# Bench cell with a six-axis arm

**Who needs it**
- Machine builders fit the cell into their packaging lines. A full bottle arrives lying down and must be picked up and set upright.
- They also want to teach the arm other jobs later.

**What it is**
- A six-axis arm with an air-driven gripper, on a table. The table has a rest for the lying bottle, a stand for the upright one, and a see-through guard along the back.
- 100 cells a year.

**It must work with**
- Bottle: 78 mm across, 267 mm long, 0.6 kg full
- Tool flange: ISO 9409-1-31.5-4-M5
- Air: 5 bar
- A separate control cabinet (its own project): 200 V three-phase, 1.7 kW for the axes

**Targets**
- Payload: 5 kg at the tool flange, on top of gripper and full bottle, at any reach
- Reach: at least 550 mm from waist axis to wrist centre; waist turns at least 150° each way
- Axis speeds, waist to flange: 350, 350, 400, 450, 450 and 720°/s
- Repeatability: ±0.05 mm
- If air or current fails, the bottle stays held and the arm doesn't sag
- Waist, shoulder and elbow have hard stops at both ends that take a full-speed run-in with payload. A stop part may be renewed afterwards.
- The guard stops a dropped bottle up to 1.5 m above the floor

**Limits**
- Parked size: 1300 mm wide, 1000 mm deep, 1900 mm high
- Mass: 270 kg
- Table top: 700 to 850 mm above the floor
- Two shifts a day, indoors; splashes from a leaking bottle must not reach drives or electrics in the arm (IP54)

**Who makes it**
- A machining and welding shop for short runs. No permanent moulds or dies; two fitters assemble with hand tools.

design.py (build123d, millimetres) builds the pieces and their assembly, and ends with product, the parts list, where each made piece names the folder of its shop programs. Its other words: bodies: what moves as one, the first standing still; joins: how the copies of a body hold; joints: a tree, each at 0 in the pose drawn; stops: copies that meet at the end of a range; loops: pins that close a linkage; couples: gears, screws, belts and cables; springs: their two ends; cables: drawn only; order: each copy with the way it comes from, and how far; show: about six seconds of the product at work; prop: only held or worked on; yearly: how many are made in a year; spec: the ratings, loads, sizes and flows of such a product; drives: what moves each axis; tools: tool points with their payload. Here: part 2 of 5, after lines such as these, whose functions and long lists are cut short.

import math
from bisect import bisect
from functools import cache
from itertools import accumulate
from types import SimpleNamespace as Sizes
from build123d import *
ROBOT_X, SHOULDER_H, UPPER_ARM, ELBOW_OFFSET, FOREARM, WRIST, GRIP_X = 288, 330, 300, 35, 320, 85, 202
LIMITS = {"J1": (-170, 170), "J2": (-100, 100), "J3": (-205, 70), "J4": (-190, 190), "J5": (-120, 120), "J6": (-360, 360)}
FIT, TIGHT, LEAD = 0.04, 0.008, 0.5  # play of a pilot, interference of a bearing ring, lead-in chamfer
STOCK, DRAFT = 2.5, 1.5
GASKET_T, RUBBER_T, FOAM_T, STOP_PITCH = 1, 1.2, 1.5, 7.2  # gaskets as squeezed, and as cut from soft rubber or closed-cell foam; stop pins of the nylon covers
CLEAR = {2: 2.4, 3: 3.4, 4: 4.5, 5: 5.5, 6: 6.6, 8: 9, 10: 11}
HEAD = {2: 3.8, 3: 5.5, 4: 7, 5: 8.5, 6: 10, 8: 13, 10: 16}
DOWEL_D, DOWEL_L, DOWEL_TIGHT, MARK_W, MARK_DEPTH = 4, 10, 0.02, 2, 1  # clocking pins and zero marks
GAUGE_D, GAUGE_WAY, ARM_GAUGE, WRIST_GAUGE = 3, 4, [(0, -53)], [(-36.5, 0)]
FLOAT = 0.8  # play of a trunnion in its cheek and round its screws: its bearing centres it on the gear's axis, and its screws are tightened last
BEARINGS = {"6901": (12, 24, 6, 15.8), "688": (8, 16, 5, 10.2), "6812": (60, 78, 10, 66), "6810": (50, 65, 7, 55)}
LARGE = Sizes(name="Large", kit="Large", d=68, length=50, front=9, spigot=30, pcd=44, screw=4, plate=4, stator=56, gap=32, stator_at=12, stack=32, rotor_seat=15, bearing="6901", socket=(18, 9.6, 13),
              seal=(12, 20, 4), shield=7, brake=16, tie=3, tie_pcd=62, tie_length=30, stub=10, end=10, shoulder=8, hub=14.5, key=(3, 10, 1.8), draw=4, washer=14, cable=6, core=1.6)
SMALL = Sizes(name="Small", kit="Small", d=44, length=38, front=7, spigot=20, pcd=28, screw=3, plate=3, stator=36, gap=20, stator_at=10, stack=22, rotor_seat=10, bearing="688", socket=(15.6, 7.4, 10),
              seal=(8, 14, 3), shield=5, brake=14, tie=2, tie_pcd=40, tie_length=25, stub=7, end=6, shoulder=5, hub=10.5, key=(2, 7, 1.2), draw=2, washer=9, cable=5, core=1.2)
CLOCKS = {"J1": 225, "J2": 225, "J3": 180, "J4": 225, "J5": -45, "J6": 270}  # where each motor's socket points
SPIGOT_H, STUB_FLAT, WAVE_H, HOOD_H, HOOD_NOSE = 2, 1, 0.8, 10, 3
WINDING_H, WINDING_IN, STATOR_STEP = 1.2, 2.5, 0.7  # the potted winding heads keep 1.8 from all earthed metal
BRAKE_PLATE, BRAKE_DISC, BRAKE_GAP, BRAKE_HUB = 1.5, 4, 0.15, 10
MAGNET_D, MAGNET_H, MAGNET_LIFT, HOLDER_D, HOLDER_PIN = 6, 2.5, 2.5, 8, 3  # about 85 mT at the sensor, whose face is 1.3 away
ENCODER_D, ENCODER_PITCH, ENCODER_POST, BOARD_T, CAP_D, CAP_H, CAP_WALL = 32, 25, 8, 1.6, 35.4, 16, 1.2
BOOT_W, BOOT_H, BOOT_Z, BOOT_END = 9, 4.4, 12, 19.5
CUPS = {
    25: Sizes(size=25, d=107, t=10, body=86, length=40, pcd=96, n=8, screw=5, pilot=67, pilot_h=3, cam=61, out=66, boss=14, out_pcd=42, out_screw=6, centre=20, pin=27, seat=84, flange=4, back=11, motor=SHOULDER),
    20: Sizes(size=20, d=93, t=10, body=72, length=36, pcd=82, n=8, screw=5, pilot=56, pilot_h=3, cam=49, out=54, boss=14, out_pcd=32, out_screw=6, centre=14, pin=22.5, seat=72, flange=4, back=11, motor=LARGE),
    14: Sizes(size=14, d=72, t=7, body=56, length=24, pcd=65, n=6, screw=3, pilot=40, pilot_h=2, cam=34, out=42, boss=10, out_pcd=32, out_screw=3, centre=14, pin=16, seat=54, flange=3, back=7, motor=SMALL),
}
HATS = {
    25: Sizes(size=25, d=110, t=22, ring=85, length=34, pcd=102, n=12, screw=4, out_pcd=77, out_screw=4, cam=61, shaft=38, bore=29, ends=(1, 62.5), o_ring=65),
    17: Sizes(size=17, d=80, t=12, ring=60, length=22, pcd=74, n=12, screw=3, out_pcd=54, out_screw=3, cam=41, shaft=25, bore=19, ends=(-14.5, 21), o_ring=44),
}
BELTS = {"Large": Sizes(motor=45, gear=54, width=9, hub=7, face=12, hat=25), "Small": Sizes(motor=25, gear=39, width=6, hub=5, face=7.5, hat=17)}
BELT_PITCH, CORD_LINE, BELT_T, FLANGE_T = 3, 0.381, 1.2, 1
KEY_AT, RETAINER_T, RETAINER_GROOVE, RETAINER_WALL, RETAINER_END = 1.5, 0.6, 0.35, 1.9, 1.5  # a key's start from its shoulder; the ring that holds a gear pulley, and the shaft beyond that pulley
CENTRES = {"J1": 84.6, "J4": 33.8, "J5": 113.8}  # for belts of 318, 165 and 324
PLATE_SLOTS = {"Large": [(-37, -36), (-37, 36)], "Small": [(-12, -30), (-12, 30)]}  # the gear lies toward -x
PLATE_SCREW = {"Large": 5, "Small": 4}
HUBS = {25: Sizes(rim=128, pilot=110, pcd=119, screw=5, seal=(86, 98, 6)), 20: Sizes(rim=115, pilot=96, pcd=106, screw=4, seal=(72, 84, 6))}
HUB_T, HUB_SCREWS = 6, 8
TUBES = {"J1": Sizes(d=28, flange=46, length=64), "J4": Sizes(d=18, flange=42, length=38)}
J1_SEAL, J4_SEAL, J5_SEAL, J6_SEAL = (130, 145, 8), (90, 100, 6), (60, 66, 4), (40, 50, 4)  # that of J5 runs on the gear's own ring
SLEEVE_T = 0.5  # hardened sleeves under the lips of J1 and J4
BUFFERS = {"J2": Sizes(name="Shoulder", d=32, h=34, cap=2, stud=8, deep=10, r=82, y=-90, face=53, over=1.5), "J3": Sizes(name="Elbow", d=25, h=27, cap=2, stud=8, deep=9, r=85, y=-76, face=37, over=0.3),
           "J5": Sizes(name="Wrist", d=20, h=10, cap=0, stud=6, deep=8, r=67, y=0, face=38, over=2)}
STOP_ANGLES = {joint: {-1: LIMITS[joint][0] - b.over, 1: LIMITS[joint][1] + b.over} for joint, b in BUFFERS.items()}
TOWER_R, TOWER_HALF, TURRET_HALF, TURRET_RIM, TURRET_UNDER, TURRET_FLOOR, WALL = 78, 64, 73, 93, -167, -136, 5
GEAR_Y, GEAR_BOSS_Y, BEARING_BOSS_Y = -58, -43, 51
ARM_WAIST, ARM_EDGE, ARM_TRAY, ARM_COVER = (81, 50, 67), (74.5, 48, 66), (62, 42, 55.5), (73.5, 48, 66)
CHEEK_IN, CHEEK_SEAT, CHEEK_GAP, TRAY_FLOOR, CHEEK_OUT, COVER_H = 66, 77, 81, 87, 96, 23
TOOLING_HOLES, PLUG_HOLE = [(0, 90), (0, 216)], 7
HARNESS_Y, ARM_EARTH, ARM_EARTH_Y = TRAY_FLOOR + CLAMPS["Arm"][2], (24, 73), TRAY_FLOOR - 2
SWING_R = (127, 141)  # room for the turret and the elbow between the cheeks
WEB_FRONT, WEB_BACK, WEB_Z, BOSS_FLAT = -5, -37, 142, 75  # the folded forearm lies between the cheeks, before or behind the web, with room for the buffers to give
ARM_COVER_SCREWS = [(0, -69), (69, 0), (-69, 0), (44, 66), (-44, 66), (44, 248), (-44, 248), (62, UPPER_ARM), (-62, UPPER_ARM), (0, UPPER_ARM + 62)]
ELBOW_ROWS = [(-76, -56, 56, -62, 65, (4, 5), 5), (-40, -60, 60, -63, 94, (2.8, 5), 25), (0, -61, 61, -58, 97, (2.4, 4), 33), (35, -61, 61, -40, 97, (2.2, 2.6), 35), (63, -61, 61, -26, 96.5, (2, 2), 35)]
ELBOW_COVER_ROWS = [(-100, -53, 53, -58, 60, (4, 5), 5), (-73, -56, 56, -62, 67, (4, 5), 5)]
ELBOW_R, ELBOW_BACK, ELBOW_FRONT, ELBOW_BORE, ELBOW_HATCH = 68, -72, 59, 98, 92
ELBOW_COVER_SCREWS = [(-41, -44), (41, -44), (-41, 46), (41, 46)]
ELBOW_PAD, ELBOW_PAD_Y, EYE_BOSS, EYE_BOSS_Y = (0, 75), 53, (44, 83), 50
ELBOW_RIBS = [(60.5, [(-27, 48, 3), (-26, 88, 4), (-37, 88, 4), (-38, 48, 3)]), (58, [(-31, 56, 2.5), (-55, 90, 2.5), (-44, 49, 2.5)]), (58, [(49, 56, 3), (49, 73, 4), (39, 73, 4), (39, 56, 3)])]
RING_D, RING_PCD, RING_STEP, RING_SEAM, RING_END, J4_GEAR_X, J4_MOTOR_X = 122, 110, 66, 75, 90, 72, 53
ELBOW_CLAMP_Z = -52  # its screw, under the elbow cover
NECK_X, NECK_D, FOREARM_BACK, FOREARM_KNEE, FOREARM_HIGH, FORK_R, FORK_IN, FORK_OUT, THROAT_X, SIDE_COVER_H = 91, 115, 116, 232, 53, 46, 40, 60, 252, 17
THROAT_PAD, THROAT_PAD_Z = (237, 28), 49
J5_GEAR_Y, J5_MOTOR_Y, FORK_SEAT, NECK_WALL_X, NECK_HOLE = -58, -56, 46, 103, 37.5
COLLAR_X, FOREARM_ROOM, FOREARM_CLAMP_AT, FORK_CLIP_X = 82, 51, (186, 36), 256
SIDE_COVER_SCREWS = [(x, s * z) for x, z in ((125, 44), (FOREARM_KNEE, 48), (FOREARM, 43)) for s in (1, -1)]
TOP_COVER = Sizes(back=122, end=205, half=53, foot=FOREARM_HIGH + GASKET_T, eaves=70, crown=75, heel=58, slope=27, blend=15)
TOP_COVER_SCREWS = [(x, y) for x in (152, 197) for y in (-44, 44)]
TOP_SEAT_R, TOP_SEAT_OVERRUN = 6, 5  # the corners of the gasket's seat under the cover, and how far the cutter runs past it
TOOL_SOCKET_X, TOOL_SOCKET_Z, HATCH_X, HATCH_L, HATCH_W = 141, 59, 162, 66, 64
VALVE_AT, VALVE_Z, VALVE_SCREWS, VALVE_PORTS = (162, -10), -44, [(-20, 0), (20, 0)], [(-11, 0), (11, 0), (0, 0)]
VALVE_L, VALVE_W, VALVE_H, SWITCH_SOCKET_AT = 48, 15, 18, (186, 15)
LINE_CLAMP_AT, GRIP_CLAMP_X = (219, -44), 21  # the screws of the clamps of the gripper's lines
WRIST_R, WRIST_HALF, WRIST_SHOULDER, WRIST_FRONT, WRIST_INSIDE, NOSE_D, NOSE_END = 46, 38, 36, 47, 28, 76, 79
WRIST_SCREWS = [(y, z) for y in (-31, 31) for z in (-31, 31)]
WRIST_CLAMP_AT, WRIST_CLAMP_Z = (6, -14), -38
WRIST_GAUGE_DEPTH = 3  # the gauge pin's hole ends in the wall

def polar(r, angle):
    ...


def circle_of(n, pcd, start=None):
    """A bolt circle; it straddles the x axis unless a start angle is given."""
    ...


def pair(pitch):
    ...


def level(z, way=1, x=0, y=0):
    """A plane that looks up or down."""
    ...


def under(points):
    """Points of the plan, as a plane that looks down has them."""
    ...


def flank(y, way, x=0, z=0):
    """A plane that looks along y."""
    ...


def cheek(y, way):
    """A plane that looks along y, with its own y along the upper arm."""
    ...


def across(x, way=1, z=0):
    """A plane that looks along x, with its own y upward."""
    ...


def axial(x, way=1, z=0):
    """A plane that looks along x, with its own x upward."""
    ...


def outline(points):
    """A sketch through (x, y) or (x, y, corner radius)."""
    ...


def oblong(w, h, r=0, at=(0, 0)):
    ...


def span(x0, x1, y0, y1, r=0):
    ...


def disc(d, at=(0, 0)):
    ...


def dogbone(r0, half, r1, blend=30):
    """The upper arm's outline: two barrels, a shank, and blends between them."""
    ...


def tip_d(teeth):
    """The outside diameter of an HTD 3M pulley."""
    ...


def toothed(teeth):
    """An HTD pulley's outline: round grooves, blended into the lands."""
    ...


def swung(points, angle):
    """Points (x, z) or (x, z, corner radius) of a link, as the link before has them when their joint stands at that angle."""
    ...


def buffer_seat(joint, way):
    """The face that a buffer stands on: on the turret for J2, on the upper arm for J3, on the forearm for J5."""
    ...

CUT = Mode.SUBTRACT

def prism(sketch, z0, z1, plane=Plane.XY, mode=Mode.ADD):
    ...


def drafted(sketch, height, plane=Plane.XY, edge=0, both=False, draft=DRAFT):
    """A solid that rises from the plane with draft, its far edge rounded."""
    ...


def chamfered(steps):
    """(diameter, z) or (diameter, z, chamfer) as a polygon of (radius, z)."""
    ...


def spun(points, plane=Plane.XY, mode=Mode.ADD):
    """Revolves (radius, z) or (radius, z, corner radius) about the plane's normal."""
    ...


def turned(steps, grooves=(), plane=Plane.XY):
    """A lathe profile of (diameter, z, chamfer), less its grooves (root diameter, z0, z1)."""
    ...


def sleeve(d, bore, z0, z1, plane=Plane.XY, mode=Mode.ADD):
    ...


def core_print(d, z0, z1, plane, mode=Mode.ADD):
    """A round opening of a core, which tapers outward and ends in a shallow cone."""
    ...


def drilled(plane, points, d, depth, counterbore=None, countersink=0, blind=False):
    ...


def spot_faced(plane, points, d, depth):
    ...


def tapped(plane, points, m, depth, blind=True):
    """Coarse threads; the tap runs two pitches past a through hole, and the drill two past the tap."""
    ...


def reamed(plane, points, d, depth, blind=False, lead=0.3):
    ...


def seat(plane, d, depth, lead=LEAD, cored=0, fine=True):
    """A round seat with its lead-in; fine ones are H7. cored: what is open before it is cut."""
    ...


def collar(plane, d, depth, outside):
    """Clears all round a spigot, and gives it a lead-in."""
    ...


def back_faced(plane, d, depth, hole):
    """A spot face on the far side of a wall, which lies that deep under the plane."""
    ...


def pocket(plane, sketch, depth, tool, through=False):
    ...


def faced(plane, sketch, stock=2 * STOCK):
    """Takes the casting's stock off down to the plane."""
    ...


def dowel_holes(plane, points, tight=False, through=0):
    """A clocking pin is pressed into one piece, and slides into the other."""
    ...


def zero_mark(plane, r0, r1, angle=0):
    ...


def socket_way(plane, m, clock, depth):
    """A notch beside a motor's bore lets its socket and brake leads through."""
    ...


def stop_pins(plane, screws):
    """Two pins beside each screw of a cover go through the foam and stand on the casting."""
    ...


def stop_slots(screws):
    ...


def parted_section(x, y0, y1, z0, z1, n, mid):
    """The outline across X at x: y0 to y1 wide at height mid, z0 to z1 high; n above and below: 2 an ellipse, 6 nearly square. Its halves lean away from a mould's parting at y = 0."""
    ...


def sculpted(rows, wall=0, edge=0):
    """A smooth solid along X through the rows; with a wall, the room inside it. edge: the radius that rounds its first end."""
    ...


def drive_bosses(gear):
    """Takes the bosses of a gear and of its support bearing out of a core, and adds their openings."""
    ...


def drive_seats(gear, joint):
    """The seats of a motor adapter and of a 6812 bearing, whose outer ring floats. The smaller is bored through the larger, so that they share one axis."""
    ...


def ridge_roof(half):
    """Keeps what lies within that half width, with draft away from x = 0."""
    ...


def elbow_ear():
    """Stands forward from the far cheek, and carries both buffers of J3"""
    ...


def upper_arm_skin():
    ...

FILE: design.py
@cache
def upper_arm_gap(end):
    """The room between the cheeks, at the shoulder (0) or the elbow (1)."""
    boss, swing = ARM_WAIST[2 * end] + 2, SWING_R[end]
    with BuildPart() as gap:
        half = [(0, CHEEK_IN + 1), (boss, CHEEK_IN), (boss + 5, CHEEK_GAP + 1, 3), (swing, CHEEK_GAP, 8)]
        axis, reach = flank(0, 2 * end - 1, z=end * UPPER_ARM), boss + 10
        spun(half + [(p[0], -p[1], *p[2:]) for p in half[::-1]], axis)
        if not end:
            add(drafted(oblong(2 * CHEEK_GAP - 1, 76, 4), 22, Plane(Rot(0, LIMITS["J3"][1] - 90, 0) * across(BOSS_FLAT).location)))
        side = [(boss / 2, 2 - reach), (reach, -boss / 2), (reach, boss / 2), (56, swing - 8)]
        prism(outline([(0, -reach), *side, (0, swing + 15), *[(-x, z) for x, z in side[::-1]]]), -90, 90, axis, Mode.INTERSECT)
        if end:
            add(drafted(span(0.3 - CHEEK_GAP, CHEEK_GAP - 0.3, 92, 196, 8), 54 - WEB_FRONT, across(WEB_FRONT), draft=1.1))
            add(elbow_ear(), mode=CUT)
    return gap.part


def tray_outline(sizes):
    with BuildSketch() as tray:
        add(dogbone(*sizes, 36))
        with Locations(*ARM_COVER_SCREWS[3:7]):
            Circle(6, mode=CUT)
    return tray.sketch.face()


@cache
def upper_arm_core():
    tray = tray_outline(ARM_TRAY)
    with BuildPart() as core:
        for way in (1, -1):
            prism(tray, TRAY_FLOOR, 125, cheek(0, way))
            for end in (0, 1):
                sleeve(90, 0, CHEEK_IN - 1, 90, flank(0, way, z=end * UPPER_ARM))
                sleeve(2 * ARM_TRAY[2 * end] - 2, 0, CHEEK_GAP, 90, flank(0, way, z=end * UPPER_ARM))
        ridge_roof(122)
    return core.part


def make_upper_arm():
    skin, hollows = upper_arm_skin(), [upper_arm_gap(0), upper_arm_gap(1), upper_arm_core()]
    with BuildPart() as arm:
        add(skin)
        for hollow in hollows:
            add(hollow, mode=CUT)
        for way in (-1, 1):
            faced(cheek(CHEEK_OUT, way), span(-82, 82, -82, UPPER_ARM + 70))
            for z, size in ((0, 25), (UPPER_ARM, 20)):
                hub = HUBS[size if way < 0 else 20]
                seat(flank(way * CHEEK_OUT, way, z=z), HUBS[size].rim + 1.5, CHEEK_OUT - CHEEK_GAP - 1, 0, cored=HUBS[size].rim - 8, fine=False)
                seat(flank(way * (CHEEK_GAP + 1), way, z=z), HUBS[size].rim + 1.5, CHEEK_GAP + 1 - CHEEK_SEAT, 0, cored=86, fine=False)
                seat(flank(way * CHEEK_SEAT, way, z=z), hub.pilot + FLOAT * (way > 0), CHEEK_SEAT - CHEEK_IN, cored=86, fine=way < 0)
                tapped(flank(way * CHEEK_SEAT, way, z=z), circle_of(HUB_SCREWS, hub.pcd), hub.screw, CHEEK_SEAT - CHEEK_IN, blind=False)
            tapped(cheek(CHEEK_OUT, way), ARM_COVER_SCREWS, 3, 7)
            reamed(cheek(TRAY_FLOOR, way), TOOLING_HOLES, PLUG_HOLE, 11, lead=0)  # for the fitted bolts that locate the casting on the mill, plugged afterwards
        for z, size in ((0, 25), (UPPER_ARM, 20)):
            dowel_holes(flank(-CHEEK_SEAT, -1, z=z), [(HUBS[size].pcd / 2, 0)], tight=True)
            reamed(flank(CHEEK_SEAT, 1, z=z), ARM_GAUGE, GAUGE_D, CHEEK_SEAT - CHEEK_IN, lead=0)
        b = BUFFERS["J3"]
        for way in (1, -1):
            pocket(flank(-CHEEK_OUT, -1, z=UPPER_ARM), oblong(b.d + 18, 11, 5.2, (b.r + 3, way * (b.face - b.h + 5.5))), CHEEK_OUT - CHEEK_IN + 1, 10)
        tapped(buffer_seat("J3", 1), [(0, 0)], b.stud, 2 * (b.face - b.h), blind=False)
        spot_faced(cheek(ARM_EARTH_Y + 3, 1), [ARM_EARTH], 20, 3)  # bare under the earth lug
        tapped(cheek(ARM_EARTH_Y, 1), [ARM_EARTH], 4, 11)
    return arm.part


def ridge_outline(r0, r1):
    lean = math.degrees(math.asin((r0 - r1) / UPPER_ARM))
    (x0, y0), (x1, y1) = polar(r0, lean), polar(r1, lean)
    y1 += UPPER_ARM
    return Face(Wire([Edge.make_three_point_arc((-x0, y0), (0, -r0), (x0, y0)), Edge.make_line((x0, y0), (x1, y1)),
                      Edge.make_three_point_arc((x1, y1), (0, UPPER_ARM + r1), (-x1, y1)), Edge.make_line((-x1, y1), (-x0, y0))]))


@cache
def arm_cover_core():
    with BuildPart() as core:
        add(drafted(ridge_outline(41, 39), COVER_H - 1.5, level(-2), edge=6, both=True, draft=3))
        for y, r in ((0, ARM_COVER[0]), (UPPER_ARM, ARM_COVER[2])):
            spun([(0, -15), (r - 9.5, -15), (r - 8.5, -2), (r - 9, 4, 3), (36, 15), (0, 15)], level(0, 1, 0, y))
        for x, y in ARM_COVER_SCREWS:
            spun([(0, -26), (10, -26), (9, -2), (10, COVER_H), (0, COVER_H)], level(0, 1, x, y), CUT)
    return core.part


@cache
def arm_cover_skin():
    """A flat ridge between two shallow cones."""
    with BuildPart() as skin:
        add(drafted(dogbone(*ARM_COVER), 5.5, level(-2), draft=2))
        add(drafted(ridge_outline(46, 43.5), COVER_H + 2, level(-2), edge=9.5, draft=3))
        for y, r in ((0, ARM_COVER[0]), (UPPER_ARM, ARM_COVER[2])):
            spun([(0, -2), (r - 0.6, -2), (r - 1, 6, 3), (36, 20), (0, 20)], level(0, 1, 0, y))
    return skin.part


def make_arm_cover():
    skin, core = arm_cover_skin(), arm_cover_core()
    with BuildPart() as cover:
        add(skin)
        add(core, mode=CUT)
        faced(level(0, -1), span(-76, 76, -UPPER_ARM - 68, 80))
        drilled(level(0, -1), under(ARM_COVER_SCREWS), CLEAR[3], 3)
        spot_faced(level(COVER_H), ARM_COVER_SCREWS, 12, COVER_H - 3)  # left bare: toothed washers and the screws earth the cover
    return cover.part


def make_arm_gasket():
    with BuildPart() as gasket:
        prism(dogbone(*ARM_COVER), 0, RUBBER_T)
        prism(tray_outline((65, 42, 58)), 0, RUBBER_T, mode=CUT)
        drilled(level(RUBBER_T), ARM_COVER_SCREWS, CLEAR[3], RUBBER_T)
    return gasket.part


# ---------------------------------------------------------------- elbow
def elbow_lug():
    """The outline of the lug on the far side whose ends the buffers of J3 strike; it is cranked round the upper arm's barrel"""
    b, middle = BUFFERS["J3"], 180 + sum(STOP_ANGLES["J3"].values()) / 2
    face = b.face + b.y * math.tan(math.radians(1))  # at the parting, before the draft
    back, front = (swung([(x, way * face, 3) for x in (b.r - 16, b.r + 7)], -angle) for way, angle in STOP_ANGLES["J3"].items())
    return outline([*back, (*polar(b.r + 11, middle), 30), *front[::-1], (*polar(b.r - 7, middle), 60)])


@cache
def elbow_skin():
    with BuildPart() as skin:
        add(sculpted(ELBOW_ROWS))
        side = TOWER_HALF + STOCK
        spun([(0, -side), (ELBOW_R - 6, -side, 2), (ELBOW_R - 4, 0), (ELBOW_R - 6, side, 2), (0, side)], Plane((0, 0, 0), (0, 0, 1), (0, 1, 0)))
        prism(outline([(ELBOW_FRONT + 3.8, 0), (ELBOW_FRONT + 2, 80), (ELBOW_BACK - 2, 80), (ELBOW_BACK - 3.8, 0), (ELBOW_BACK - 2, -80), (ELBOW_FRONT + 2, -80)]), -100, 120, mode=Mode.INTERSECT)
        add(drafted(oblong(30, 20, 6, ELBOW_PAD), ELBOW_PAD_Y, flank(0, -1), edge=1.5, both=True))
        add(drafted(disc(20, EYE_BOSS), EYE_BOSS_Y, flank(0, -1), edge=1.5, both=True))
        for half, rib in ELBOW_RIBS:
            add(drafted(outline(rib), half, flank(0, -1), edge=1, both=True, draft=1))
        add(drafted(elbow_lug(), CHEEK_GAP - 1.5, flank(0, -1), edge=1, draft=1))
    return skin.part


@cache
def elbow_core():
    with BuildPart() as core:
        add(sculpted(ELBOW_ROWS, WALL))
        prism(span(ELBOW_BACK + 8, ELBOW_FRONT - 13, -80, 80), -100, 120, mode=Mode.INTERSECT)
        prism(outline([(-38, -38, 5), (0, -58, 45), (44, -34, 20), (44, 0), (-38, 0)]), -40, 40, flank(0, -1))
        drive_bosses(CUPS[20])
        sleeve(BEARINGS["6812"][1] + 4, 0, 30, BEARING_BOSS_Y, flank(0, 1))  # room for the boring bar
        core_print(ELBOW_BORE - 2 * STOCK, 30, ELBOW_FRONT + 28, axial(0, 1, ELBOW_OFFSET))
        core_print(ELBOW_HATCH, 56, 28 - ELBOW_BACK, axial(0, -1))
    return core.part


def make_elbow_housing():
    skin, core = elbow_skin(), elbow_core()
    front = axial(ELBOW_FRONT, 1, ELBOW_OFFSET)
    with BuildPart() as elbow:
        add(skin)
        add(core, mode=CUT)
        for way in (1, -1):
            seat(flank(way * (TOWER_HALF + 3), way), 2 * ELBOW_R, 3, 0, cored=60, fine=False)
            tapped(flank(way * ELBOW_PAD_Y, way, *ELBOW_PAD), pair(14), 4, 5)  # for the user's equipment
            tapped(flank(way * EYE_BOSS_Y, way, *EYE_BOSS), [(0, 0)], 6, 7.6)  # for a lifting eye, closed by a screw
        drive_seats(CUPS[20], "J3")
        faced(front, disc(RING_D + 50))
        seat(front, ELBOW_BORE, 7, cored=88)
        pocket(front, disc(SMALL.d + 5, (CENTRES["J4"], 0)), 15, 16)
        tapped(front, circle_of(6, RING_PCD), 4, 10)
        dowel_holes(front, RING_DOWEL, tight=True)
        faced(across(ELBOW_BACK, -1), oblong(120, 150))
        tapped(across(ELBOW_BACK, -1), ELBOW_COVER_SCREWS, 3, 8, blind=False)
        tapped(across(ELBOW_BACK, -1), [(0, ELBOW_CLAMP_Z)], 4, 8, blind=False)
        drilled(axial(ELBOW_BACK, -1, ELBOW_OFFSET + CENTRES["J4"]), PLATE_SLOTS["Small"], 5, 10)  # the key's way to tension the J4 belt
    return elbow.part


def make_elbow_cover():
    with BuildPart() as room:
        add(sculpted(ELBOW_COVER_ROWS, 2.5, edge=15))
        for spot in ELBOW_COVER_SCREWS:
            prism(disc(13, spot), -10, 40, across(ELBOW_BACK, -1), CUT)
    with BuildPart() as cover:
        add(sculpted(ELBOW_COVER_ROWS, edge=15))
        add(room.part, mode=CUT)
        drilled(across(ELBOW_BACK - GASKET_T - 30, -1), ELBOW_COVER_SCREWS, CLEAR[3], 30, (7.5, 25))
        stop_pins(across(ELBOW_BACK, -1), ELBOW_COVER_SCREWS)
    return cover.part


def make_elbow_gasket():
    rim = across(ELBOW_COVER_ROWS[-1][0], -1).to_local_coords(Face(parted_section(*ELBOW_COVER_ROWS[-1])))
    with BuildPart() as gasket:
        prism(rim, 0, FOAM_T)
        prism(disc(ELBOW_HATCH), 0, FOAM_T, mode=CUT)
        prism(oblong(10, 20, 4.5, (0, ELBOW_CLAMP_Z + 5.5)), 0, FOAM_T, mode=CUT)
        stop_slots(ELBOW_COVER_SCREWS)
    return gasket.part


# ---------------------------------------------------------------- forearm
def forearm_outline(inset=0, lean_back=0):
    """Parallel as far as the knee, then tapering to the round end of the fork."""
    run = FOREARM - FOREARM_KNEE
    lean = math.atan2(FOREARM_HIGH, run) - math.asin(FORK_R / math.hypot(run, FOREARM_HIGH))
    r, high, back, corner = FORK_R - inset, FOREARM_HIGH - inset, FOREARM_BACK + inset, 16 - inset
    x, z = FOREARM + r * math.sin(lean), r * math.cos(lean)
    with BuildSketch() as side:
        with BuildLine():
            Polyline((x, z), (FOREARM_KNEE, high), (back, high), *[(back - lean_back, 0)] * bool(lean_back), (back, -high), (FOREARM_KNEE, -high), (x, -z))
            ThreePointArc((x, -z), (FOREARM + r, 0), (x, z))
        make_face()
        fillet(side.vertices().filter_by_position(Axis.X, FOREARM_KNEE - 1, FOREARM_KNEE + 1), 80)
        fillet(side.vertices().filter_by_position(Axis.X, back - 0.1, back + 0.1), corner)
    return side.sketch.face()


def top_seat(beyond=0):
    """The flat under the top cover: cast on with stock, out over the round of the forearm's back, and milled."""
    c = TOP_COVER
    return span(c.back - beyond, c.end + beyond, -c.half - beyond, c.half + beyond, TOP_SEAT_R + beyond)


@cache
def forearm_skin():
    side = forearm_outline(lean_back=1.2)
    with BuildPart() as gap:
        prism(outline([(THROAT_X + 1, 0), (THROAT_X, 33, 8), (FOREARM_KNEE - 6, 60), (400, 60), (400, -60), (FOREARM_KNEE - 6, -60), (THROAT_X, -33, 8)]), -50, 50, flank(0, -1))
        prism(outline([(FORK_IN, 0), (FORK_IN + 1.4, 62), (-FORK_IN - 1.4, 62), (-FORK_IN, 0), (-FORK_IN - 1.4, -62), (FORK_IN + 1.4, -62)]), 200, 400, across(0), Mode.INTERSECT)
    with BuildPart() as skin:
        prism(side, -70, 70, flank(0, -1))
        wide = FORK_OUT + 2
        prism(outline([(wide + 1.5, 0), (wide, 60), (-wide, 60), (-wide - 1.5, 0), (-wide, -60), (wide, -60)]), 100, 400, across(0), Mode.INTERSECT)
        add(gap.part, mode=CUT)
        for way in (1, -1):  # two pads on each slope of the throat, and between them the bed of a buffer, which the wrist's nose strikes
            for y in (-THROAT_PAD[1], THROAT_PAD[1]):
                add(drafted(oblong(20, 16, 6, (THROAT_PAD[0], y)), THROAT_PAD_Z, level(0, way), edge=1.5))
            add(drafted(span(-15, 45, -15, 15, 14), 20, Plane(buffer_seat("J5", way).offset(20).location * Rot(180, 0, 0)), draft=8), mode=CUT)
        spun([(0, 78.5), (J4_SEAL[0] / 2 + STOCK, 80), (J4_SEAL[0] / 2 + STOCK, NECK_X - 2.5), (NECK_D / 2, NECK_X - 2), (NECK_D / 2 - 1, NECK_X + 15, 20), (FOREARM_HIGH - 3, FOREARM_BACK + 3), (FOREARM_HIGH - 3, FOREARM_BACK + 12), (0, FOREARM_BACK + 12)], across(0))
        add(drafted(top_seat(), WALL + STOCK, level(FOREARM_HIGH - WALL)))
    return skin.part


@cache
def forearm_core():
    with BuildPart() as core:
        high = FOREARM_HIGH - WALL
        half = [(FOREARM_BACK + WALL + 1, high - 2, 14), (FOREARM_KNEE - 4, high - 2, 6), (THROAT_X - WALL, 29, 6)]
        room = Solid.extrude(flank(FOREARM_ROOM, -1) * outline(half + [(x, -z - 2, r) for x, z, r in half[::-1]]), (0, -2 * FOREARM_ROOM, 0))
        add(room.fillet(4, [e for e in room.edges() if abs(e.center().Y) > FOREARM_ROOM - 1]))
        prism(oblong(VALVE_L + 6, VALVE_W + 5, 8, VALVE_AT), -60, VALVE_Z + 2, mode=CUT)
        for way in (1, -1):
            add(drafted(span(-22, 40, -19, 19, 12), 10 + BUFFERS["J5"].deep, Plane(buffer_seat("J5", way).offset(10).location * Rot(180, 0, 0)), draft=8), mode=CUT)
        spun([(0, 50), (38, 56), (38, NECK_X - 2), (NECK_HOLE / 2 - 3, NECK_X - 2), (NECK_HOLE / 2 - 3, NECK_WALL_X + 1.5), (32, NECK_WALL_X + 1.5), (36, NECK_WALL_X - 4), (50, NECK_WALL_X - 4, 4), (44, FOREARM_BACK + 2), (43, 140), (0, 140)], across(0))
        prism(span(NECK_X, FOREARM_BACK + 4, -30, 30), -60, -45, mode=CUT)
        add(drafted(oblong(HATCH_L, HATCH_W, 14, (HATCH_X, 0)), 40, level(40)))
        prism(span(136, 240, -33, 33, 14), 40, 85, flank(0, 1))
    return core.part


def make_forearm():
    gear, skin, core = HATS[17], forearm_skin(), forearm_core()
    gear_face, motor_x = J4_GEAR_X + gear.length, FOREARM - CENTRES["J5"]
    with BuildPart() as forearm:
        add(skin)
        add(core, mode=CUT)
        for way in (1, -1):
            faced(flank(way * FORK_OUT, way), span(FOREARM_BACK - 2, FOREARM + FORK_R + 2, -55, 55))
            seat(flank(way * FORK_OUT, way, FOREARM), gear.d + FLOAT * (way > 0), FORK_OUT - FORK_SEAT, 0.3, fine=way < 0)
            seat(flank(way * FORK_SEAT, way, FOREARM), BEARINGS["6810"][1] + 1 if way > 0 else J5_SEAL[1], FORK_SEAT - FORK_IN + 0.5, fine=way < 0)
            tapped(flank(way * FORK_SEAT, way, FOREARM), circle_of(6 if way > 0 else gear.n, gear.pcd), gear.screw, FORK_SEAT - FORK_IN, blind=False)
            tapped(flank(way * FORK_OUT, way), SIDE_COVER_SCREWS, 3, 6)
            tapped(buffer_seat("J5", way), [(0, 0)], BUFFERS["J5"].stud, BUFFERS["J5"].deep, blind=False)
        pocket(flank(-FORK_OUT, -1, motor_x), span(-27, 27, -40, 40, 9), FORK_OUT + J5_MOTOR_Y, 16)
        seat(flank(J5_MOTOR_Y, -1, motor_x), SMALL.d + 6, 6, 0, fine=False)
        socket_way(flank(-FORK_OUT, -1, motor_x), SMALL, 180 + CLOCKS["J5"], FORK_OUT - FOREARM_ROOM + 1)
        tapped(flank(J5_MOTOR_Y, -1, motor_x), [(-x, y) for x, y in PLATE_SLOTS["Small"]], PLATE_SCREW["Small"], 5, blind=False)
        faced(axial(COLLAR_X, -1), disc(100))
        collar(axial(COLLAR_X, -1), J4_SEAL[0] - 2 * SLEEVE_T - FIT, NECK_X - COLLAR_X, NECK_D + 4)
        zero_mark(axial(NECK_X, -1), NECK_D / 2 - 4, NECK_D / 2 + 2)
        seat(axial(COLLAR_X, -1), gear.d + 3, NECK_X - COLLAR_X, 0, cored=28, fine=False)
        seat(axial(NECK_X, -1), gear.ring, gear_face - NECK_X, cored=28)
        seat(axial(gear_face, -1), TUBES["J4"].flange, 2, 0.3, cored=28, fine=False)
        seat(axial(gear_face + 2, -1), NECK_HOLE, 9, 0, cored=28, fine=False)
        back_faced(axial(gear_face, -1), gear.out_pcd + 7, NECK_WALL_X - gear_face, NECK_HOLE)
        drilled(axial(gear_face, -1), inner_screws(gear), CLEAR[gear.out_screw], NECK_WALL_X - gear_face)
        drilled(axial(THROAT_X + 2), inner_screws(gear), PLUG_HOLE, 20, (10, 3))  # the driver's way to the J4 screws
        dowel_holes(axial(gear_face, -1), inner_pin(gear), through=NECK_WALL_X - gear_face)
        reamed(flank(FORK_SEAT, 1, FOREARM), WRIST_GAUGE, GAUGE_D, FORK_SEAT - FORK_IN, lead=0)
        drilled(level(-FOREARM_HIGH, -1), under([FOREARM_CLAMP_AT]), CLEAR[4], WALL)
        tapped(level(-FOREARM_HIGH, -1), under([LINE_CLAMP_AT]), 4, WALL + 1, blind=False)
        drilled(flank(FORK_OUT, 1), [(FORK_CLIP_X, 0)], PLUG_HOLE, 5, blind=True)
        pocket(level(FOREARM_HIGH + STOCK), top_seat(TOP_SEAT_OVERRUN), STOCK, 20)
        tapped(level(FOREARM_HIGH), TOP_COVER_SCREWS, 3, 7, blind=False)
        pocket(axial(NECK_X, -1), disc(12, (-RING_PCD / 2 - 2, 0)), FOREARM_BACK + 2 - NECK_X, 10)  # lets the seal ring's screws out, so that the forearm comes off whole
        pocket(level(VALVE_Z + 2), oblong(VALVE_L + 10, VALVE_W + 7, 10.5, VALVE_AT), 2, 20)
        pocket(level(-FOREARM_HIGH, -1, *VALVE_AT), oblong(VALVE_L + 4, 12, 5.5), 1, 10)
        drilled(level(-FOREARM_HIGH, -1, *VALVE_AT), VALVE_SCREWS, CLEAR[3], FOREARM_HIGH + VALVE_Z, (7, 3))
        drilled(level(-FOREARM_HIGH, -1, *SWITCH_SOCKET_AT), [(0, 0)], 12.4, WALL)
        tapped(level(-FOREARM_HIGH, -1, *VALVE_AT), VALVE_PORTS, 5, FOREARM_HIGH + VALVE_Z, blind=False)
    return forearm.part


def make_side_cover():
    outside, inside = forearm_outline(), forearm_outline(2.5)
    with BuildPart() as room:
        add(drafted(inside, SIDE_COVER_H - 2.5, edge=9.5, draft=0))
        for spot in SIDE_COVER_SCREWS:
            prism(disc(14, spot), 0, SIDE_COVER_H, mode=CUT)
    with BuildPart() as cover:
        add(drafted(outside, SIDE_COVER_H, edge=12, draft=0))
        add(room.part, mode=CUT)
        drilled(level(SIDE_COVER_H), SIDE_COVER_SCREWS, CLEAR[3], SIDE_COVER_H, (7, SIDE_COVER_H - 4))
        stop_pins(level(-GASKET_T), SIDE_COVER_SCREWS)
    return cover.part


def make_side_gasket():
    outside, inside = forearm_outline(), forearm_outline(5.8)
    with BuildPart() as gasket:
        prism(outside, 0, FOAM_T)
        prism(inside.cut(*[disc(14, spot) for spot in SIDE_COVER_SCREWS]).face(), 0, FOAM_T, mode=CUT)
        stop_slots(SIDE_COVER_SCREWS)
    return gasket.part


@cache
def top_cover_skin():
    """An even vault, which a blend leads into the flat slope at its back."""
    c = TOP_COVER
    slope = Plane(Pos(c.back, 0, c.heel) * Rot(0, -c.slope, 0))
    with BuildPart() as skin:
        prism(outline([(c.half, 20), (c.half, c.eaves, 16), (0, c.crown, 220), (-c.half, c.eaves, 16), (-c.half, 20)]), 0, c.end, across(0))
        split(bisect_by=slope, keep=Keep.BOTTOM)
        fillet(skin.faces().filter_by(slope).edges().sort_by(Axis.Z)[1:], c.blend)
        prism(span(c.back, c.end + 1, -c.half - 1, c.half + 1), c.foot, c.crown, mode=Mode.INTERSECT)
    return skin.part


def make_top_cover():
    skin, foot, crown = top_cover_skin(), TOP_COVER.foot, TOP_COVER.crown
    with BuildPart() as cover:
        add(skin)
        add(drafted(span(158, HATCH_X + HATCH_L / 2, -HATCH_W / 2, HATCH_W / 2, 9), crown - foot - 4, level(foot), edge=7, draft=0), mode=CUT)
        prism(oblong(24, 56, 11.5, (TOOL_SOCKET_X, 0)), TOOL_SOCKET_Z, crown, mode=CUT)
        drilled(level(TOOL_SOCKET_Z), [(TOOL_SOCKET_X, 0)], 12.4, TOOL_SOCKET_Z - foot)
        drilled(level(crown), TOP_COVER_SCREWS, CLEAR[3], crown - foot, (7, crown - foot - 9))
        stop_pins(level(FOREARM_HIGH), TOP_COVER_SCREWS)
    return cover.part

def make_top_gasket():
    rim = top_cover_skin().faces().sort_by(Axis.Z)[0].outer_wire()
    with BuildPart() as gasket:
        prism(Face(rim.translate((0, 0, -TOP_COVER.foot))), 0, FOAM_T)
        prism(oblong(HATCH_L, HATCH_W, 14, (HATCH_X, 0)), 0, FOAM_T, mode=CUT)
        stop_slots(TOP_COVER_SCREWS)
    return gasket.part


# ---------------------------------------------------------------- wrist
def wrist_outline(r, front, high):
    x, z = polar(r, 82)
    with BuildSketch() as side:
        with BuildLine():
            Polyline((x, -z), (front, -high), (front, high), (x, z))
            ThreePointArc((x, z), (-r, 0), (x, -z))
        make_face()
        fillet(side.vertices().group_by(Axis.X)[-1], 6)
    return side.sketch.face()


@cache
def wrist_skin():
    side = wrist_outline(WRIST_R, WRIST_SHOULDER + 1, 41.3)
    with BuildPart() as skin:
        add(drafted(side, WRIST_HALF + 2, flank(0, -1), edge=3, both=True))
        spun([(0, 20), (NOSE_D / 2 - 0.5, 20), (NOSE_D / 2 - 0.5, WRIST_FRONT + 2), (0, WRIST_FRONT + 5.5)], axial(0))
    return skin.part


@cache
def wrist_core():
    side = wrist_outline(WRIST_R - WALL, WRIST_SHOULDER - WALL, 37)
    with BuildPart() as core:
        add(drafted(side, WRIST_INSIDE + 1, flank(2.5, -1), edge=3, both=True))
        spun([(0, 10), (29, 10), (29, WRIST_SHOULDER, 3), (CUPS[14].seat / 2 - STOCK, WRIST_SHOULDER + 2), (CUPS[14].seat / 2 - STOCK, 75), (0, 79)], axial(0))
        core_print(56, 20, 65, flank(0, 1))
        spun([(0, 0), (6, 0), (8, -5), (0, -5)], level(WRIST_CLAMP_Z, 1, *WRIST_CLAMP_AT), CUT)
    return core.part


def make_wrist_housing():
    hat, cup, skin, core = HATS[17], CUPS[14], wrist_skin(), wrist_core()
    _, outside, width, _ = BEARINGS["6810"]
    with BuildPart() as wrist:
        add(skin)
        add(core, mode=CUT)
        for way in (1, -1):
            faced(flank(way * WRIST_HALF, way), oblong(98, 96), 3)
        seat(flank(WRIST_HALF, 1), outside, width + 0.5, cored=52)  # the outer ring floats
        seat(flank(WRIST_HALF - width, 1), outside - 5, WRIST_HALF - width + WRIST_INSIDE, 0, fine=False)
        seat(flank(-WRIST_HALF, -1), hat.ring, 2)
        drilled(flank(2 - WRIST_HALF, -1), inner_screws(hat), CLEAR[hat.out_screw], WRIST_HALF - 2 - WRIST_INSIDE)
        faced(axial(WRIST_FRONT), disc(NOSE_D + 8))
        seat(axial(WRIST_FRONT), cup.seat, 12, cored=46)
        tapped(axial(WRIST_FRONT), circle_of(cup.n, cup.pcd, 0), cup.screw, 8)
        socket_way(axial(WRIST_FRONT), cup.motor, CLOCKS["J6"], 19)
        spot_faced(across(WRIST_SHOULDER + 2), WRIST_SCREWS, 7, 2)
        tapped(across(WRIST_SHOULDER), WRIST_SCREWS, 3, WALL + 2, blind=False)  # for the user's hose guides, closed by screws
        dowel_holes(flank(2 - WRIST_HALF, -1), inner_pin(hat), through=WRIST_HALF - 2 - WRIST_INSIDE)
        reamed(flank(WRIST_HALF, 1), WRIST_GAUGE, GAUGE_D, WRIST_GAUGE_DEPTH, blind=True)
        drilled(level(-WRIST_R, -1), under([WRIST_CLAMP_AT]), CLEAR[4], WRIST_R + WRIST_CLAMP_Z, (8, WRIST_R + WRIST_CLAMP_Z - 4))
    return wrist.part


# ---------------------------------------------------------------- motors
def brake_back(m):
    return -m.length - m.shield - m.brake


def keyed_bore(m, d):
    """A hub's bore with its DIN 6885 keyway toward +y."""
    w, _, depth = m.key
    return disc(d).fuse(span(-w / 2, w / 2, 0, d / 2 - depth + w + 0.2)).clean().face()


def make_motor_housing(m):
    """The front bearing is bonded in with a retaining compound for 150 C, and takes the thrust both ways."""
    (_, outside, width, _), (wide, high, _), step = BEARINGS[m.bearing], m.socket, m.stator - 2 * STATOR_STEP
    with BuildPart() as housing:
        turned([(m.seal[1], SPIGOT_H, 0.3), (m.spigot - FIT, SPIGOT_H, 0.4), (m.spigot - FIT, 0), (m.d, 0, LEAD), (m.d, -m.length, 0.3), (m.stator + FIT, -m.length, 0.3),
                (m.stator + FIT, -m.stator_at), (step, -m.stator_at), (step, -m.front), (outside + FIT / 2, -m.front, 0.3), (outside + FIT / 2, width - m.front), (m.seal[1], width - m.front)])
        tapped(level(0), circle_of(4, m.pcd), m.screw, m.front, blind=False)
        tapped(level(-m.length, -1), circle_of(4, m.tie_pcd), m.tie, m.tie_length - m.brake - m.shield + 1)
        pocket(level(-m.length, -1), span(m.stator / 2 - 7, m.d / 2 + 5, -wide / 2 - 0.05, wide / 2 + 0.05, 3.5), high + 0.05, 6)
    return housing.part


def earth_spot(m):
    return polar(m.stator / 2 - 5, 35)


def make_end_shield(m):
    """The rear bearing slides in its seat, against a wave spring."""
    outside, width = BEARINGS[m.bearing][1] + TIGHT, BEARINGS[m.bearing][2]
    top, back, floor = SPIGOT_H - m.length, -m.length - m.shield, SPIGOT_H - m.length - width - WAVE_H
    with BuildPart() as shield:
        turned([(outside, top, 0.3), (m.stator, top, 0.4), (m.stator, -m.length), (m.d, -m.length, 0.3), (m.d, back, 0.3), (m.seal[1], back, 0.3), (m.seal[1], floor), (outside, floor)])
        drilled(level(back, -1), circle_of(4, m.tie_pcd), CLEAR[m.tie], m.shield)
        tapped(level(back, -1), under([earth_spot(m)]), 3, top - back, blind=False)
    return shield.part


def make_motor_shaft(m):
    bore, _, width, _ = BEARINGS[m.bearing]
    tip, tail, rear, journal = m.shoulder + m.hub - 0.5, brake_back(m), SPIGOT_H - m.length, bore + TIGHT  # k5 journals
    w, length, depth = m.key
    with BuildPart() as shaft:
        turned([(0, tip), (m.end - 0.02, tip, 0.3), (m.end - 0.02, m.shoulder), (journal, m.shoulder, 0.3), (journal, -m.front), (m.rotor_seat, -m.front, 0.3), (m.rotor_seat, rear, 0.3),
                (journal, rear), (journal, rear - width - 1, 0.3), (m.stub, rear - width - 1), (m.stub, tail, 0.3), (0, tail)])
        pocket(flank(m.end / 2, 1, z=m.shoulder + KEY_AT + length / 2), oblong(w - 0.02, length + 0.2, w / 2 - 0.01), depth, w - 0.5)  # P9
        for way in (1, -1):  # two flats drive the brake's hub
            pocket(cheek(m.stub / 2, way), span(-8, 8, tail - 4, -m.length - m.shield, 3), STUB_FLAT, 6)
        tapped(level(tip), [(0, 0)], m.draw, 2.5 * m.draw + 1.5)
        reamed(level(tail, -1), [(0, 0)], HOLDER_PIN, 5, blind=True)
    return shaft.part


def make_wave_spring(m):
    outside = BEARINGS[m.bearing][1]
    return make_ring(outside - 3.5, outside - 0.3, WAVE_H)


def make_magnet_holder():
    """Non-magnetic: it keeps the encoder's magnet clear of the steel of shaft and brake."""
    top = MAGNET_LIFT + MAGNET_H
    with BuildPart() as holder:
        turned([(0, -4), (HOLDER_PIN - FIT, -4, 0.3), (HOLDER_PIN - FIT, 0), (HOLDER_D, 0), (HOLDER_D, top), (0, top)])
        seat(level(top), MAGNET_D + 0.1, MAGNET_H, 0.3, fine=False)
    return holder.part


def make_stator(m):
    top, low, heads = -m.stator_at, -m.stator_at - m.stack, m.stack / 8
    with BuildPart() as stator:
        turned([(m.gap, low + heads), (m.stator, low + heads, 0.3), (m.stator, top, 0.3), (m.gap, top)])
        spun([(m.gap / 2 + 1, low, 1), (m.stator / 2 - WINDING_IN, low, 1), (m.stator / 2 - WINDING_IN, top + WINDING_H, 1), (m.gap / 2 + 1, top + WINDING_H, 1)])
    return stator.part


def make_rotor(m):
    with BuildPart() as rotor:
        sleeve(m.gap - 1, m.rotor_seat + FIT, -m.stator_at - m.stack * 7 / 8, -m.stator_at)
    return rotor.part


def make_brake(m):
    """Coil, armature and steel friction plate, shut round the disc."""
    face, back, bore = -m.length - m.shield, brake_back(m), m.stub + 7
    plate, armature = face - BRAKE_PLATE, face - BRAKE_PLATE - BRAKE_DISC - 2 * BRAKE_GAP
    with BuildPart() as brake:
        turned([(bore, face), (m.d, face, 0.3), (m.d, back, 0.3), (bore, back), (bore, armature), (m.tie_pcd - 8, armature), (m.tie_pcd - 8, plate), (bore, plate)])
        drilled(level(face), circle_of(4, m.tie_pcd), CLEAR[m.tie], m.brake)
        for spot in circle_of(2, ENCODER_PITCH):
            prism(disc(4.5, spot), back - ENCODER_POST, back)
        tapped(level(back - ENCODER_POST, -1), circle_of(2, ENCODER_PITCH), 2, 6)
    return brake.part


def make_brake_disc(m):
    """The lined disc on its steel hub."""
    face, flats = -m.length - m.shield, m.stub - 2 * STUB_FLAT
    top = face - BRAKE_PLATE - BRAKE_GAP
    with BuildPart() as brake_disc:
        prism(disc(m.tie_pcd - 9), top - BRAKE_DISC, top)
        prism(disc(m.stub + 6), face - 0.5 - BRAKE_HUB, face - 0.5)
        prism((disc(m.stub + FIT) & oblong(2 * m.stub, flats + FIT)).face(), brake_back(m), face, mode=CUT)
    return brake_disc.part


def connector_face(m):
    """The mouth of a motor's socket; its own y points along the shaft."""
    _, high, out = m.socket
    return across(m.stator / 2 + out, 1, high / 2 + 0.05 - m.length)


def connector_key(m, play=0):
    x, y = (size / 2 - 0.7 - play for size in m.socket[:2])
    return outline([(-x, -y), (x, -y), (x, y - 1.5), (x - 1.5, y), (-x, y)])


def make_motor_socket(m):
    wide, high, out = m.socket
    with BuildPart() as socket:
        prism(oblong(wide, high), 0.1 - out, 0)
        prism(connector_key(m), 3 - out, 0, mode=CUT)
        prism(outline([(high / 2, -0.3), (high / 2 + 0.7, -1.8), (high / 2, -1.8)]), -2, 2, across(0))  # the latch's ramp
    return socket.part


def make_motor_plug(m):
    """Angled: its hood clamps the cable, which leaves toward the encoder."""
    wide, high, out = m.socket
    y = high / 2
    with BuildPart() as plug_:
        prism(oblong(wide, high), 0, HOOD_H)
        prism(connector_key(m, 0.05), 3.2 - out, 0)
        sleeve(m.cable + 3, m.cable + 0.1, y, y + HOOD_NOSE, flank(0, -1, z=HOOD_H / 2))
        prism(outline([(y, 9), (y + 1.8, 9), (y + 1.8, -3.3), (y + 0.8, -3.3), (y + 0.2, -1.85), (y + 0.8, -1.85), (y + 0.8, 7.5), (y, 7.5)]), -2, 2, across(0))  # latch
    return plug_.part


def make_encoder_plug():
    with BuildPart() as boot:
        prism(oblong(BOOT_W + 0.3, BOOT_H + 0.3), ENCODER_D / 2 - 1.5, BOOT_END, across(0, 1, BOOT_Z))
    return boot.part


def make_encoder_board():
    with BuildPart() as board:
        prism(disc(ENCODER_D), 0, BOARD_T)
        drilled(level(BOARD_T), circle_of(2, ENCODER_PITCH), 2.2, BOARD_T)
    return board.part


def make_encoder_cap():
    with BuildPart() as cap:
        spun(chamfered([(0, CAP_H), (CAP_D, CAP_H, LEAD), (CAP_D, 0.2), (CAP_D - 2 * CAP_WALL, 0.2), (CAP_D - 2 * CAP_WALL, CAP_H - CAP_WALL), (0, CAP_H - CAP_WALL)]))
        for spot in circle_of(2, ENCODER_PITCH):
            prism(disc(6.2, spot), ENCODER_POST + BOARD_T, CAP_H - 1)
        drilled(level(CAP_H), circle_of(2, ENCODER_PITCH), CLEAR[2], CAP_H, (4.2, 2.2))
        prism(oblong(BOOT_W, BOOT_H), 12, CAP_D, across(0, 1, BOOT_Z), CUT)  # grips the plug's boot
    return cap.part


def make_key(m):
    w, length, depth = m.key
    with BuildPart() as key:
        prism(oblong(w, length, w / 2), -depth, w - depth, flank(m.end / 2, 1, z=m.shoulder + KEY_AT + length / 2))
    return key.part


def make_motor_plate(m):
    slots, screw, r = PLATE_SLOTS[m.name], PLATE_SCREW[m.name], m.d / 2 - 2
    x, y = slots[1]
    back = min(-r - 0.5, x - 10)
    with BuildPart() as plate:
        prism(outline([(r, -r / 2, 14), (r, r / 2, 14), (x + 5, y + 6, 4), (x - 8, y + 6, 4), (back, r / 2, 8), (back, -r / 2, 8), (x - 8, -y - 6, 4), (x + 5, -y - 6, 4)]), 0, m.plate)
        drilled(level(m.plate), [(0, 0)], m.spigot + 0.5, m.plate)
        drilled(level(m.plate), circle_of(4, m.pcd, 0), CLEAR[m.screw], m.plate)
        for spot in slots:
            prism(oblong(CLEAR[screw] + 2, CLEAR[screw], CLEAR[screw] / 2, spot), 0, m.plate, mode=CUT)  # to tension the belt
    return plate.part


# ---------------------------------------------------------------- belt stages
def make_motor_pulley(m):
    teeth, bore, rim = toothed(BELTS[m.name].motor), keyed_bore(m, m.end), disc(tip_d(BELTS[m.name].motor) + 3)
    with BuildPart() as pulley:
        prism(teeth, FLANGE_T, m.hub - FLANGE_T)
        for z in (0, m.hub - FLANGE_T):
            prism(rim, z, z + FLANGE_T)
        prism(bore, 0, m.hub, mode=CUT)
    return pulley.part


def pulley_hub_d(belt):
    return math.floor(tip_d(belt.gear) - 4)


def make_gear_pulley(m):
    belt = BELTS[m.name]
    teeth, bore = toothed(belt.gear), HATS[belt.hat].shaft
    with BuildPart() as pulley:
        prism(teeth, belt.hub, belt.hub + belt.face)
        prism(disc(pulley_hub_d(belt)), 0, belt.hub)
        seat(level(0, -1), bore, belt.hub + belt.face, 0.3)
        prism(keyed_bore(m, bore), 0, belt.hub + belt.face, mode=CUT)
    return pulley.part


def make_belt(m, joint):  # its back only, without the teeth
    belt, centres = BELTS[m.name], CENTRES[joint]

    def loop(grow):
        r0, r1 = tip_d(belt.motor) / 2 + grow, tip_d(belt.gear) / 2 + grow
        angle = math.degrees(math.acos((r1 - r0) / centres))
        (x0, y0), (x1, y1) = polar(r0, angle), polar(r1, angle)
        x1 -= centres
        return Face(Wire([Edge.make_three_point_arc((x0, -y0), (r0, 0), (x0, y0)), Edge.make_line((x0, y0), (x1, y1)),
                          Edge.make_three_point_arc((x1, y1), (-centres - r1, 0), (x1, -y1)), Edge.make_line((x1, -y1), (x0, -y0))]))

    with BuildPart() as band:
        prism(loop(BELT_T), -belt.width / 2, belt.width / 2)
        prism(loop(0.01), -belt.width, belt.width, mode=CUT)
    return band.part


# ---------------------------------------------------------------- strain wave units
def race(d, z, grow=0.0, half=3):
    """The row of a bearing's rollers or balls, as steps of a profile."""
    return [(d + 2 * grow, z - half), (d + 2 * half + 2 * grow, z), (d + 2 * grow, z + half)]


def o_ring_groove(bore, z, way):
    sleeve(bore + 2.4, bore - 0.4, 0, 0.8, level(z, way), CUT)


def make_cup_housing(g):
    """Circular spline and outer race."""
    with BuildPart() as housing:
        turned([(g.cam + 2.2, -g.pilot_h), (g.pilot - 0.02, -g.pilot_h, 0.3), (g.pilot - 0.02, 0), (g.d - 0.02, 0, 0.3), (g.d - 0.02, g.t, 0.3), (g.body, g.t), (g.body, g.length - 3, LEAD),
                (g.out + 0.1, g.length - 3), *race(g.out, g.length - 6.5, 0.05)[::-1], (g.out + 0.1, g.t + 2), (g.cam + 2.2, g.t + 2)])
        drilled(level(g.t), circle_of(g.n, g.pcd, 0 if g.size == 14 else None), CLEAR[g.screw], g.t)
        o_ring_groove(g.pilot + 6, 0, 1)
    return housing.part


def output_screws(g):
    return circle_of(8, g.out_pcd)


def make_cup_output(g):
    """Flexspline cup and inner race."""
    floor = g.length - g.boss
    with BuildPart() as output:
        turned([(g.cam + 0.1, 0), (g.cam + 2.1, 0), (g.cam + 2.1, g.t + 1), (g.cam + 1.2, g.t + 2), (g.cam + 1.2, floor), (g.out - 0.02, floor), *race(g.out - 0.02, g.length - 6.5), (g.out - 0.02, g.length, 0.3),
                (g.centre, g.length, 0.3), (g.centre, g.length - 3), (0, g.length - 3), (0, floor), (g.cam + 0.1, floor)])
        tapped(level(g.length), output_screws(g), g.out_screw, g.boss - 3)
        drilled(level(g.length), [(-g.pin, 0)], DOWEL_D - DOWEL_TIGHT, DOWEL_L / 2)
    return output.part


def make_wave_generator(g):
    m = g.motor
    low = m.shoulder - g.back
    with BuildPart() as cam:
        turned([(0, low), (2 * m.end + 2, low), (2 * m.end + 2, 1), (g.cam, 1, 0.3), (g.cam, g.t, 0.3), (2 * m.end + 2, g.t), (2 * m.end + 2, low + m.hub), (0, low + m.hub)])
        prism(keyed_bore(m, m.end), low, low + m.hub, mode=CUT)
    return cam.part


def make_hat_outer(g):
    """Outer race, with the flexspline's brim and the input's end cover."""
    with BuildPart() as outer:
        turned([(g.shaft + 2.1, 0), (g.d - 0.02, 0, 0.3), (g.d - 0.02, g.t, 0.3), (g.ring + 0.1, g.t), *race(g.ring, g.t / 2 + 1, 0.05)[::-1], (g.ring + 0.1, 2),
                (g.cam + 1.9, 2), (g.cam + 1.9, g.length - 3), (g.cam + 0.1, g.length - 3), (g.cam + 0.1, 5), (g.shaft + 2.1, 5)])
        drilled(level(g.t), circle_of(g.n, g.pcd), CLEAR[g.screw], g.t)
    return outer.part


def inner_holes(g):
    """Sixteen threads; size 17 has them at a pitch of twenty."""
    return circle_of(16, g.out_pcd) if g.size == 25 else [p for k, p in enumerate(circle_of(20, g.out_pcd, 0)) if k % 5]


def inner_screws(g):
    """Eight M3 pass about 95 N m by friction, twice the peak of size 17."""
    return [p for k, p in enumerate(inner_holes(g)) if g.size == 25 or k % 8 in (1, 3, 4, 6)]


def inner_pin(g):
    return [(g.out_pcd / 2, 0)]


def make_hat_inner(g):
    """Inner race and circular spline."""
    with BuildPart() as inner:
        turned([(g.cam + 2, 2.2), (g.ring - 0.02, 2.2), *race(g.ring - 0.02, g.t / 2 + 1), (g.ring - 0.02, g.length, 0.3), (g.shaft + 2.1, g.length), (g.shaft + 2.1, g.length - 2.5), (g.cam + 2, g.length - 2.5)])
        tapped(level(g.length), inner_holes(g), g.out_screw, 2.6 * g.out_screw + 1)
        drilled(level(g.length), inner_pin(g), DOWEL_D - DOWEL_TIGHT, DOWEL_L / 2)
        o_ring_groove(g.o_ring, g.length, -1)
    return inner.part


def pulley_seat(g):
    """Where the gear pulley's hub meets its shoulder on the hollow shaft."""
    belt = BELTS["Large" if g.size == 25 else "Small"]
    length = belt.hub + belt.face + RETAINER_END
    return level(g.ends[1] - length) if g.size == 25 else level(g.ends[0] + length, -1)


def make_hat_input(g):
    """Hollow input shaft with its wave generator, the keyway for its pulley and the groove for the retaining ring."""
    m = LARGE if g.size == 25 else SMALL
    (w, length, depth), pulley_end = m.key, BELTS[m.name].hub + BELTS[m.name].face
    with BuildPart() as shaft:
        sleeve(g.shaft + 2, g.bore, *g.ends)
        sleeve(g.cam, g.bore, g.length - 11, g.length - 4)
        sleeve(g.shaft + 6, g.bore, 5.05, g.length - 2.55)
        sleeve(g.shaft + 3, g.shaft - 0.02, 0, 30, pulley_seat(g), CUT)
        sleeve(g.shaft + 3, g.shaft - 2 * RETAINER_GROOVE, pulley_end, pulley_end + RETAINER_T + 0.05, pulley_seat(g), CUT)
        prism(oblong(w - 0.02, length + 0.2, w / 2 - 0.01), -depth, 1, Plane(pulley_seat(g).location * flank(g.shaft / 2, 1, z=KEY_AT + length / 2).location), CUT)
    return shaft.part


# ---------------------------------------------------------------- turned pieces of the joints
def make_motor_adapter(g):
    m = g.motor
    web, recess = m.plate - g.back, m.pcd + HEAD[m.screw] + 1.5
    with BuildPart() as adapter:
        turned([(g.pilot, 0, 0.3), (g.d - 0.2, 0, 0.3), (g.d - 0.2, -g.flange, 0.3), (g.seat - FIT, -g.flange), (g.seat - FIT, -g.back, LEAD), (m.spigot, -g.back, 0.3), (m.spigot, web),
                (recess, web), (recess, -g.pilot_h - 0.2), (g.pilot, -g.pilot_h - 0.2)])
        drilled(level(-g.back, -1), circle_of(4, m.pcd), CLEAR[m.screw], m.plate)
        drilled(level(-g.flange, -1), circle_of(g.n, g.pcd, 0 if g.size == 14 else None), CLEAR[g.screw], g.flange)
    return adapter.part


def make_hub(g):
    hub, rim, top = HUBS[g.size], CHEEK_SEAT + GEAR_Y, g.length + HUB_T
    pilot = hub.pilot - FIT * (3 if hub.pilot > 100 else 1)  # a seat over 100 is milled and needs more play; the floating trunnion takes that up
    with BuildPart() as dish:
        turned([(hub.seal[1], rim - 3, LEAD), (pilot, rim - 3, LEAD), (pilot, rim), (hub.rim, rim, LEAD), (hub.rim, rim + HUB_T, LEAD), (g.body + 18, rim + HUB_T), (g.body + 18, top, 5),
                (20, top, LEAD), (20, g.length), (g.out, g.length), (g.out, g.length - 2.5, 0.3), (g.body + 3, g.length - 2.5), (g.body + 3, rim + 3), (hub.seal[1], rim + 3)])
        drilled(level(top), output_screws(g), CLEAR[g.out_screw], HUB_T)
        drilled(level(rim + HUB_T), circle_of(HUB_SCREWS, hub.pcd), CLEAR[hub.screw], HUB_T)
        dowel_holes(level(top), [(-g.pin, 0)], through=HUB_T)
        dowel_holes(level(rim + HUB_T), [(hub.pcd / 2, 0)], through=HUB_T)
    return dish.part


def make_arm_trunnion():
    hub, (bore, _, width, land) = HUBS[20], BEARINGS["6812"]
    end, top = TOWER_HALF - width - 0.5, CHEEK_SEAT + HUB_T
    with BuildPart() as trunnion:
        turned([(bore - 7, end, 1.5), (bore + TIGHT, end, LEAD), (bore + TIGHT, TOWER_HALF), (land - 1, TOWER_HALF), (land - 1, CHEEK_SEAT - 4), (hub.pilot, CHEEK_SEAT - 4, LEAD), (hub.pilot, CHEEK_SEAT),
                (hub.rim, CHEEK_SEAT, LEAD), (hub.rim, top, LEAD), (bore - 7, top, 3)])
        drilled(level(top), circle_of(HUB_SCREWS, hub.pcd), hub.screw + FLOAT, HUB_T)
        drilled(level(top), ARM_GAUGE, GAUGE_WAY, HUB_T)
    return trunnion.part


def make_wrist_trunnion():
    g, (bore, _, width, land) = HATS[17], BEARINGS["6810"]
    end, top = WRIST_HALF - width, FORK_SEAT + HUB_T
    with BuildPart() as trunnion:
        turned([(bore - 7, end, 1.5), (bore + TIGHT, end, LEAD), (bore + TIGHT, WRIST_HALF), (land - 1, WRIST_HALF), (land - 1, FORK_SEAT), (g.d, FORK_SEAT, LEAD), (g.d, top, 0.3), (bore - 7, top, 3)])
        drilled(level(top), circle_of(6, g.pcd), g.screw + 0.75 * FLOAT, HUB_T)
        drilled(level(top), WRIST_GAUGE, GAUGE_WAY, HUB_T)
    return trunnion.part


def make_cable_tube(joint):
    t = TUBES[joint]
    with BuildPart() as tube:
        turned([(t.d - 2, -1.95, 1.5), (t.flange - 0.2, -1.95, 0.3), (t.flange - 0.2, 0), (t.d, 0), (t.d, t.length, 0.3), (t.d - 2, t.length, 0.3)])
    return tube.part


J4_GEAR_SCREWS, RING_DOWEL = circle_of(HATS[17].n, HATS[17].pcd)[1:-1], [(-RING_PCD / 2, 0)]


def make_bulkhead():
    g, back = HATS[17], J4_MOTOR_X + SMALL.plate
    with BuildPart() as bulkhead:
        turned([(44, back, LEAD), (ELBOW_BORE - FIT, back, LEAD), (ELBOW_BORE - FIT, ELBOW_FRONT), (RING_D, ELBOW_FRONT, 1), (RING_D, RING_STEP, LEAD), (RING_D - 2, RING_STEP), (RING_D - 2, RING_SEAM, 1),
                (g.d, RING_SEAM, LEAD), (g.d, J4_GEAR_X), (44, J4_GEAR_X, LEAD)])
        pocket(level(back, -1), disc(36, (CENTRES["J4"], 0)), 3.5, 12)
        pocket(level(back, -1), outline([(-3, -21.5, 12), (CENTRES["J4"] + 17, -15, 16.5), (CENTRES["J4"] + 17, 15, 16.5), (-3, 21.5, 12)]), RING_SEAM - back, 12, through=True)  # the belt's way
        tapped(level(back, -1, CENTRES["J4"]), PLATE_SLOTS["Small"], PLATE_SCREW["Small"], 9)
        tapped(level(J4_GEAR_X), J4_GEAR_SCREWS, g.screw, 9)
        dowel_holes(level(ELBOW_FRONT, -1), RING_DOWEL)
        drilled(level(RING_SEAM), circle_of(6, RING_PCD), CLEAR[4], RING_SEAM - ELBOW_FRONT)
    return bulkhead.part


def make_seal_ring():
    bore, outside, width = J4_SEAL
    with BuildPart() as ring:
        turned([(HATS[17].d + FIT, RING_SEAM, LEAD), (RING_D - 2, RING_SEAM, 1), (RING_D - 2, RING_END, 0.3), (outside, RING_END, 0.3), (outside, RING_END - width), (bore + 3, RING_END - width),
                (bore + 3, RING_SEAM + 5), (HATS[17].d + FIT, RING_SEAM + 5)])
        drilled(level(RING_END), circle_of(6, RING_PCD), CLEAR[4], RING_END - RING_SEAM, (7.5, 4.5))
        zero_mark(level(RING_END), RING_D / 2 - 5, RING_D / 2 + 1)
    return ring.part


NOSE_SCREW_Z, J6_GEAR_X = 16, WRIST_FRONT + CUPS[14].flange
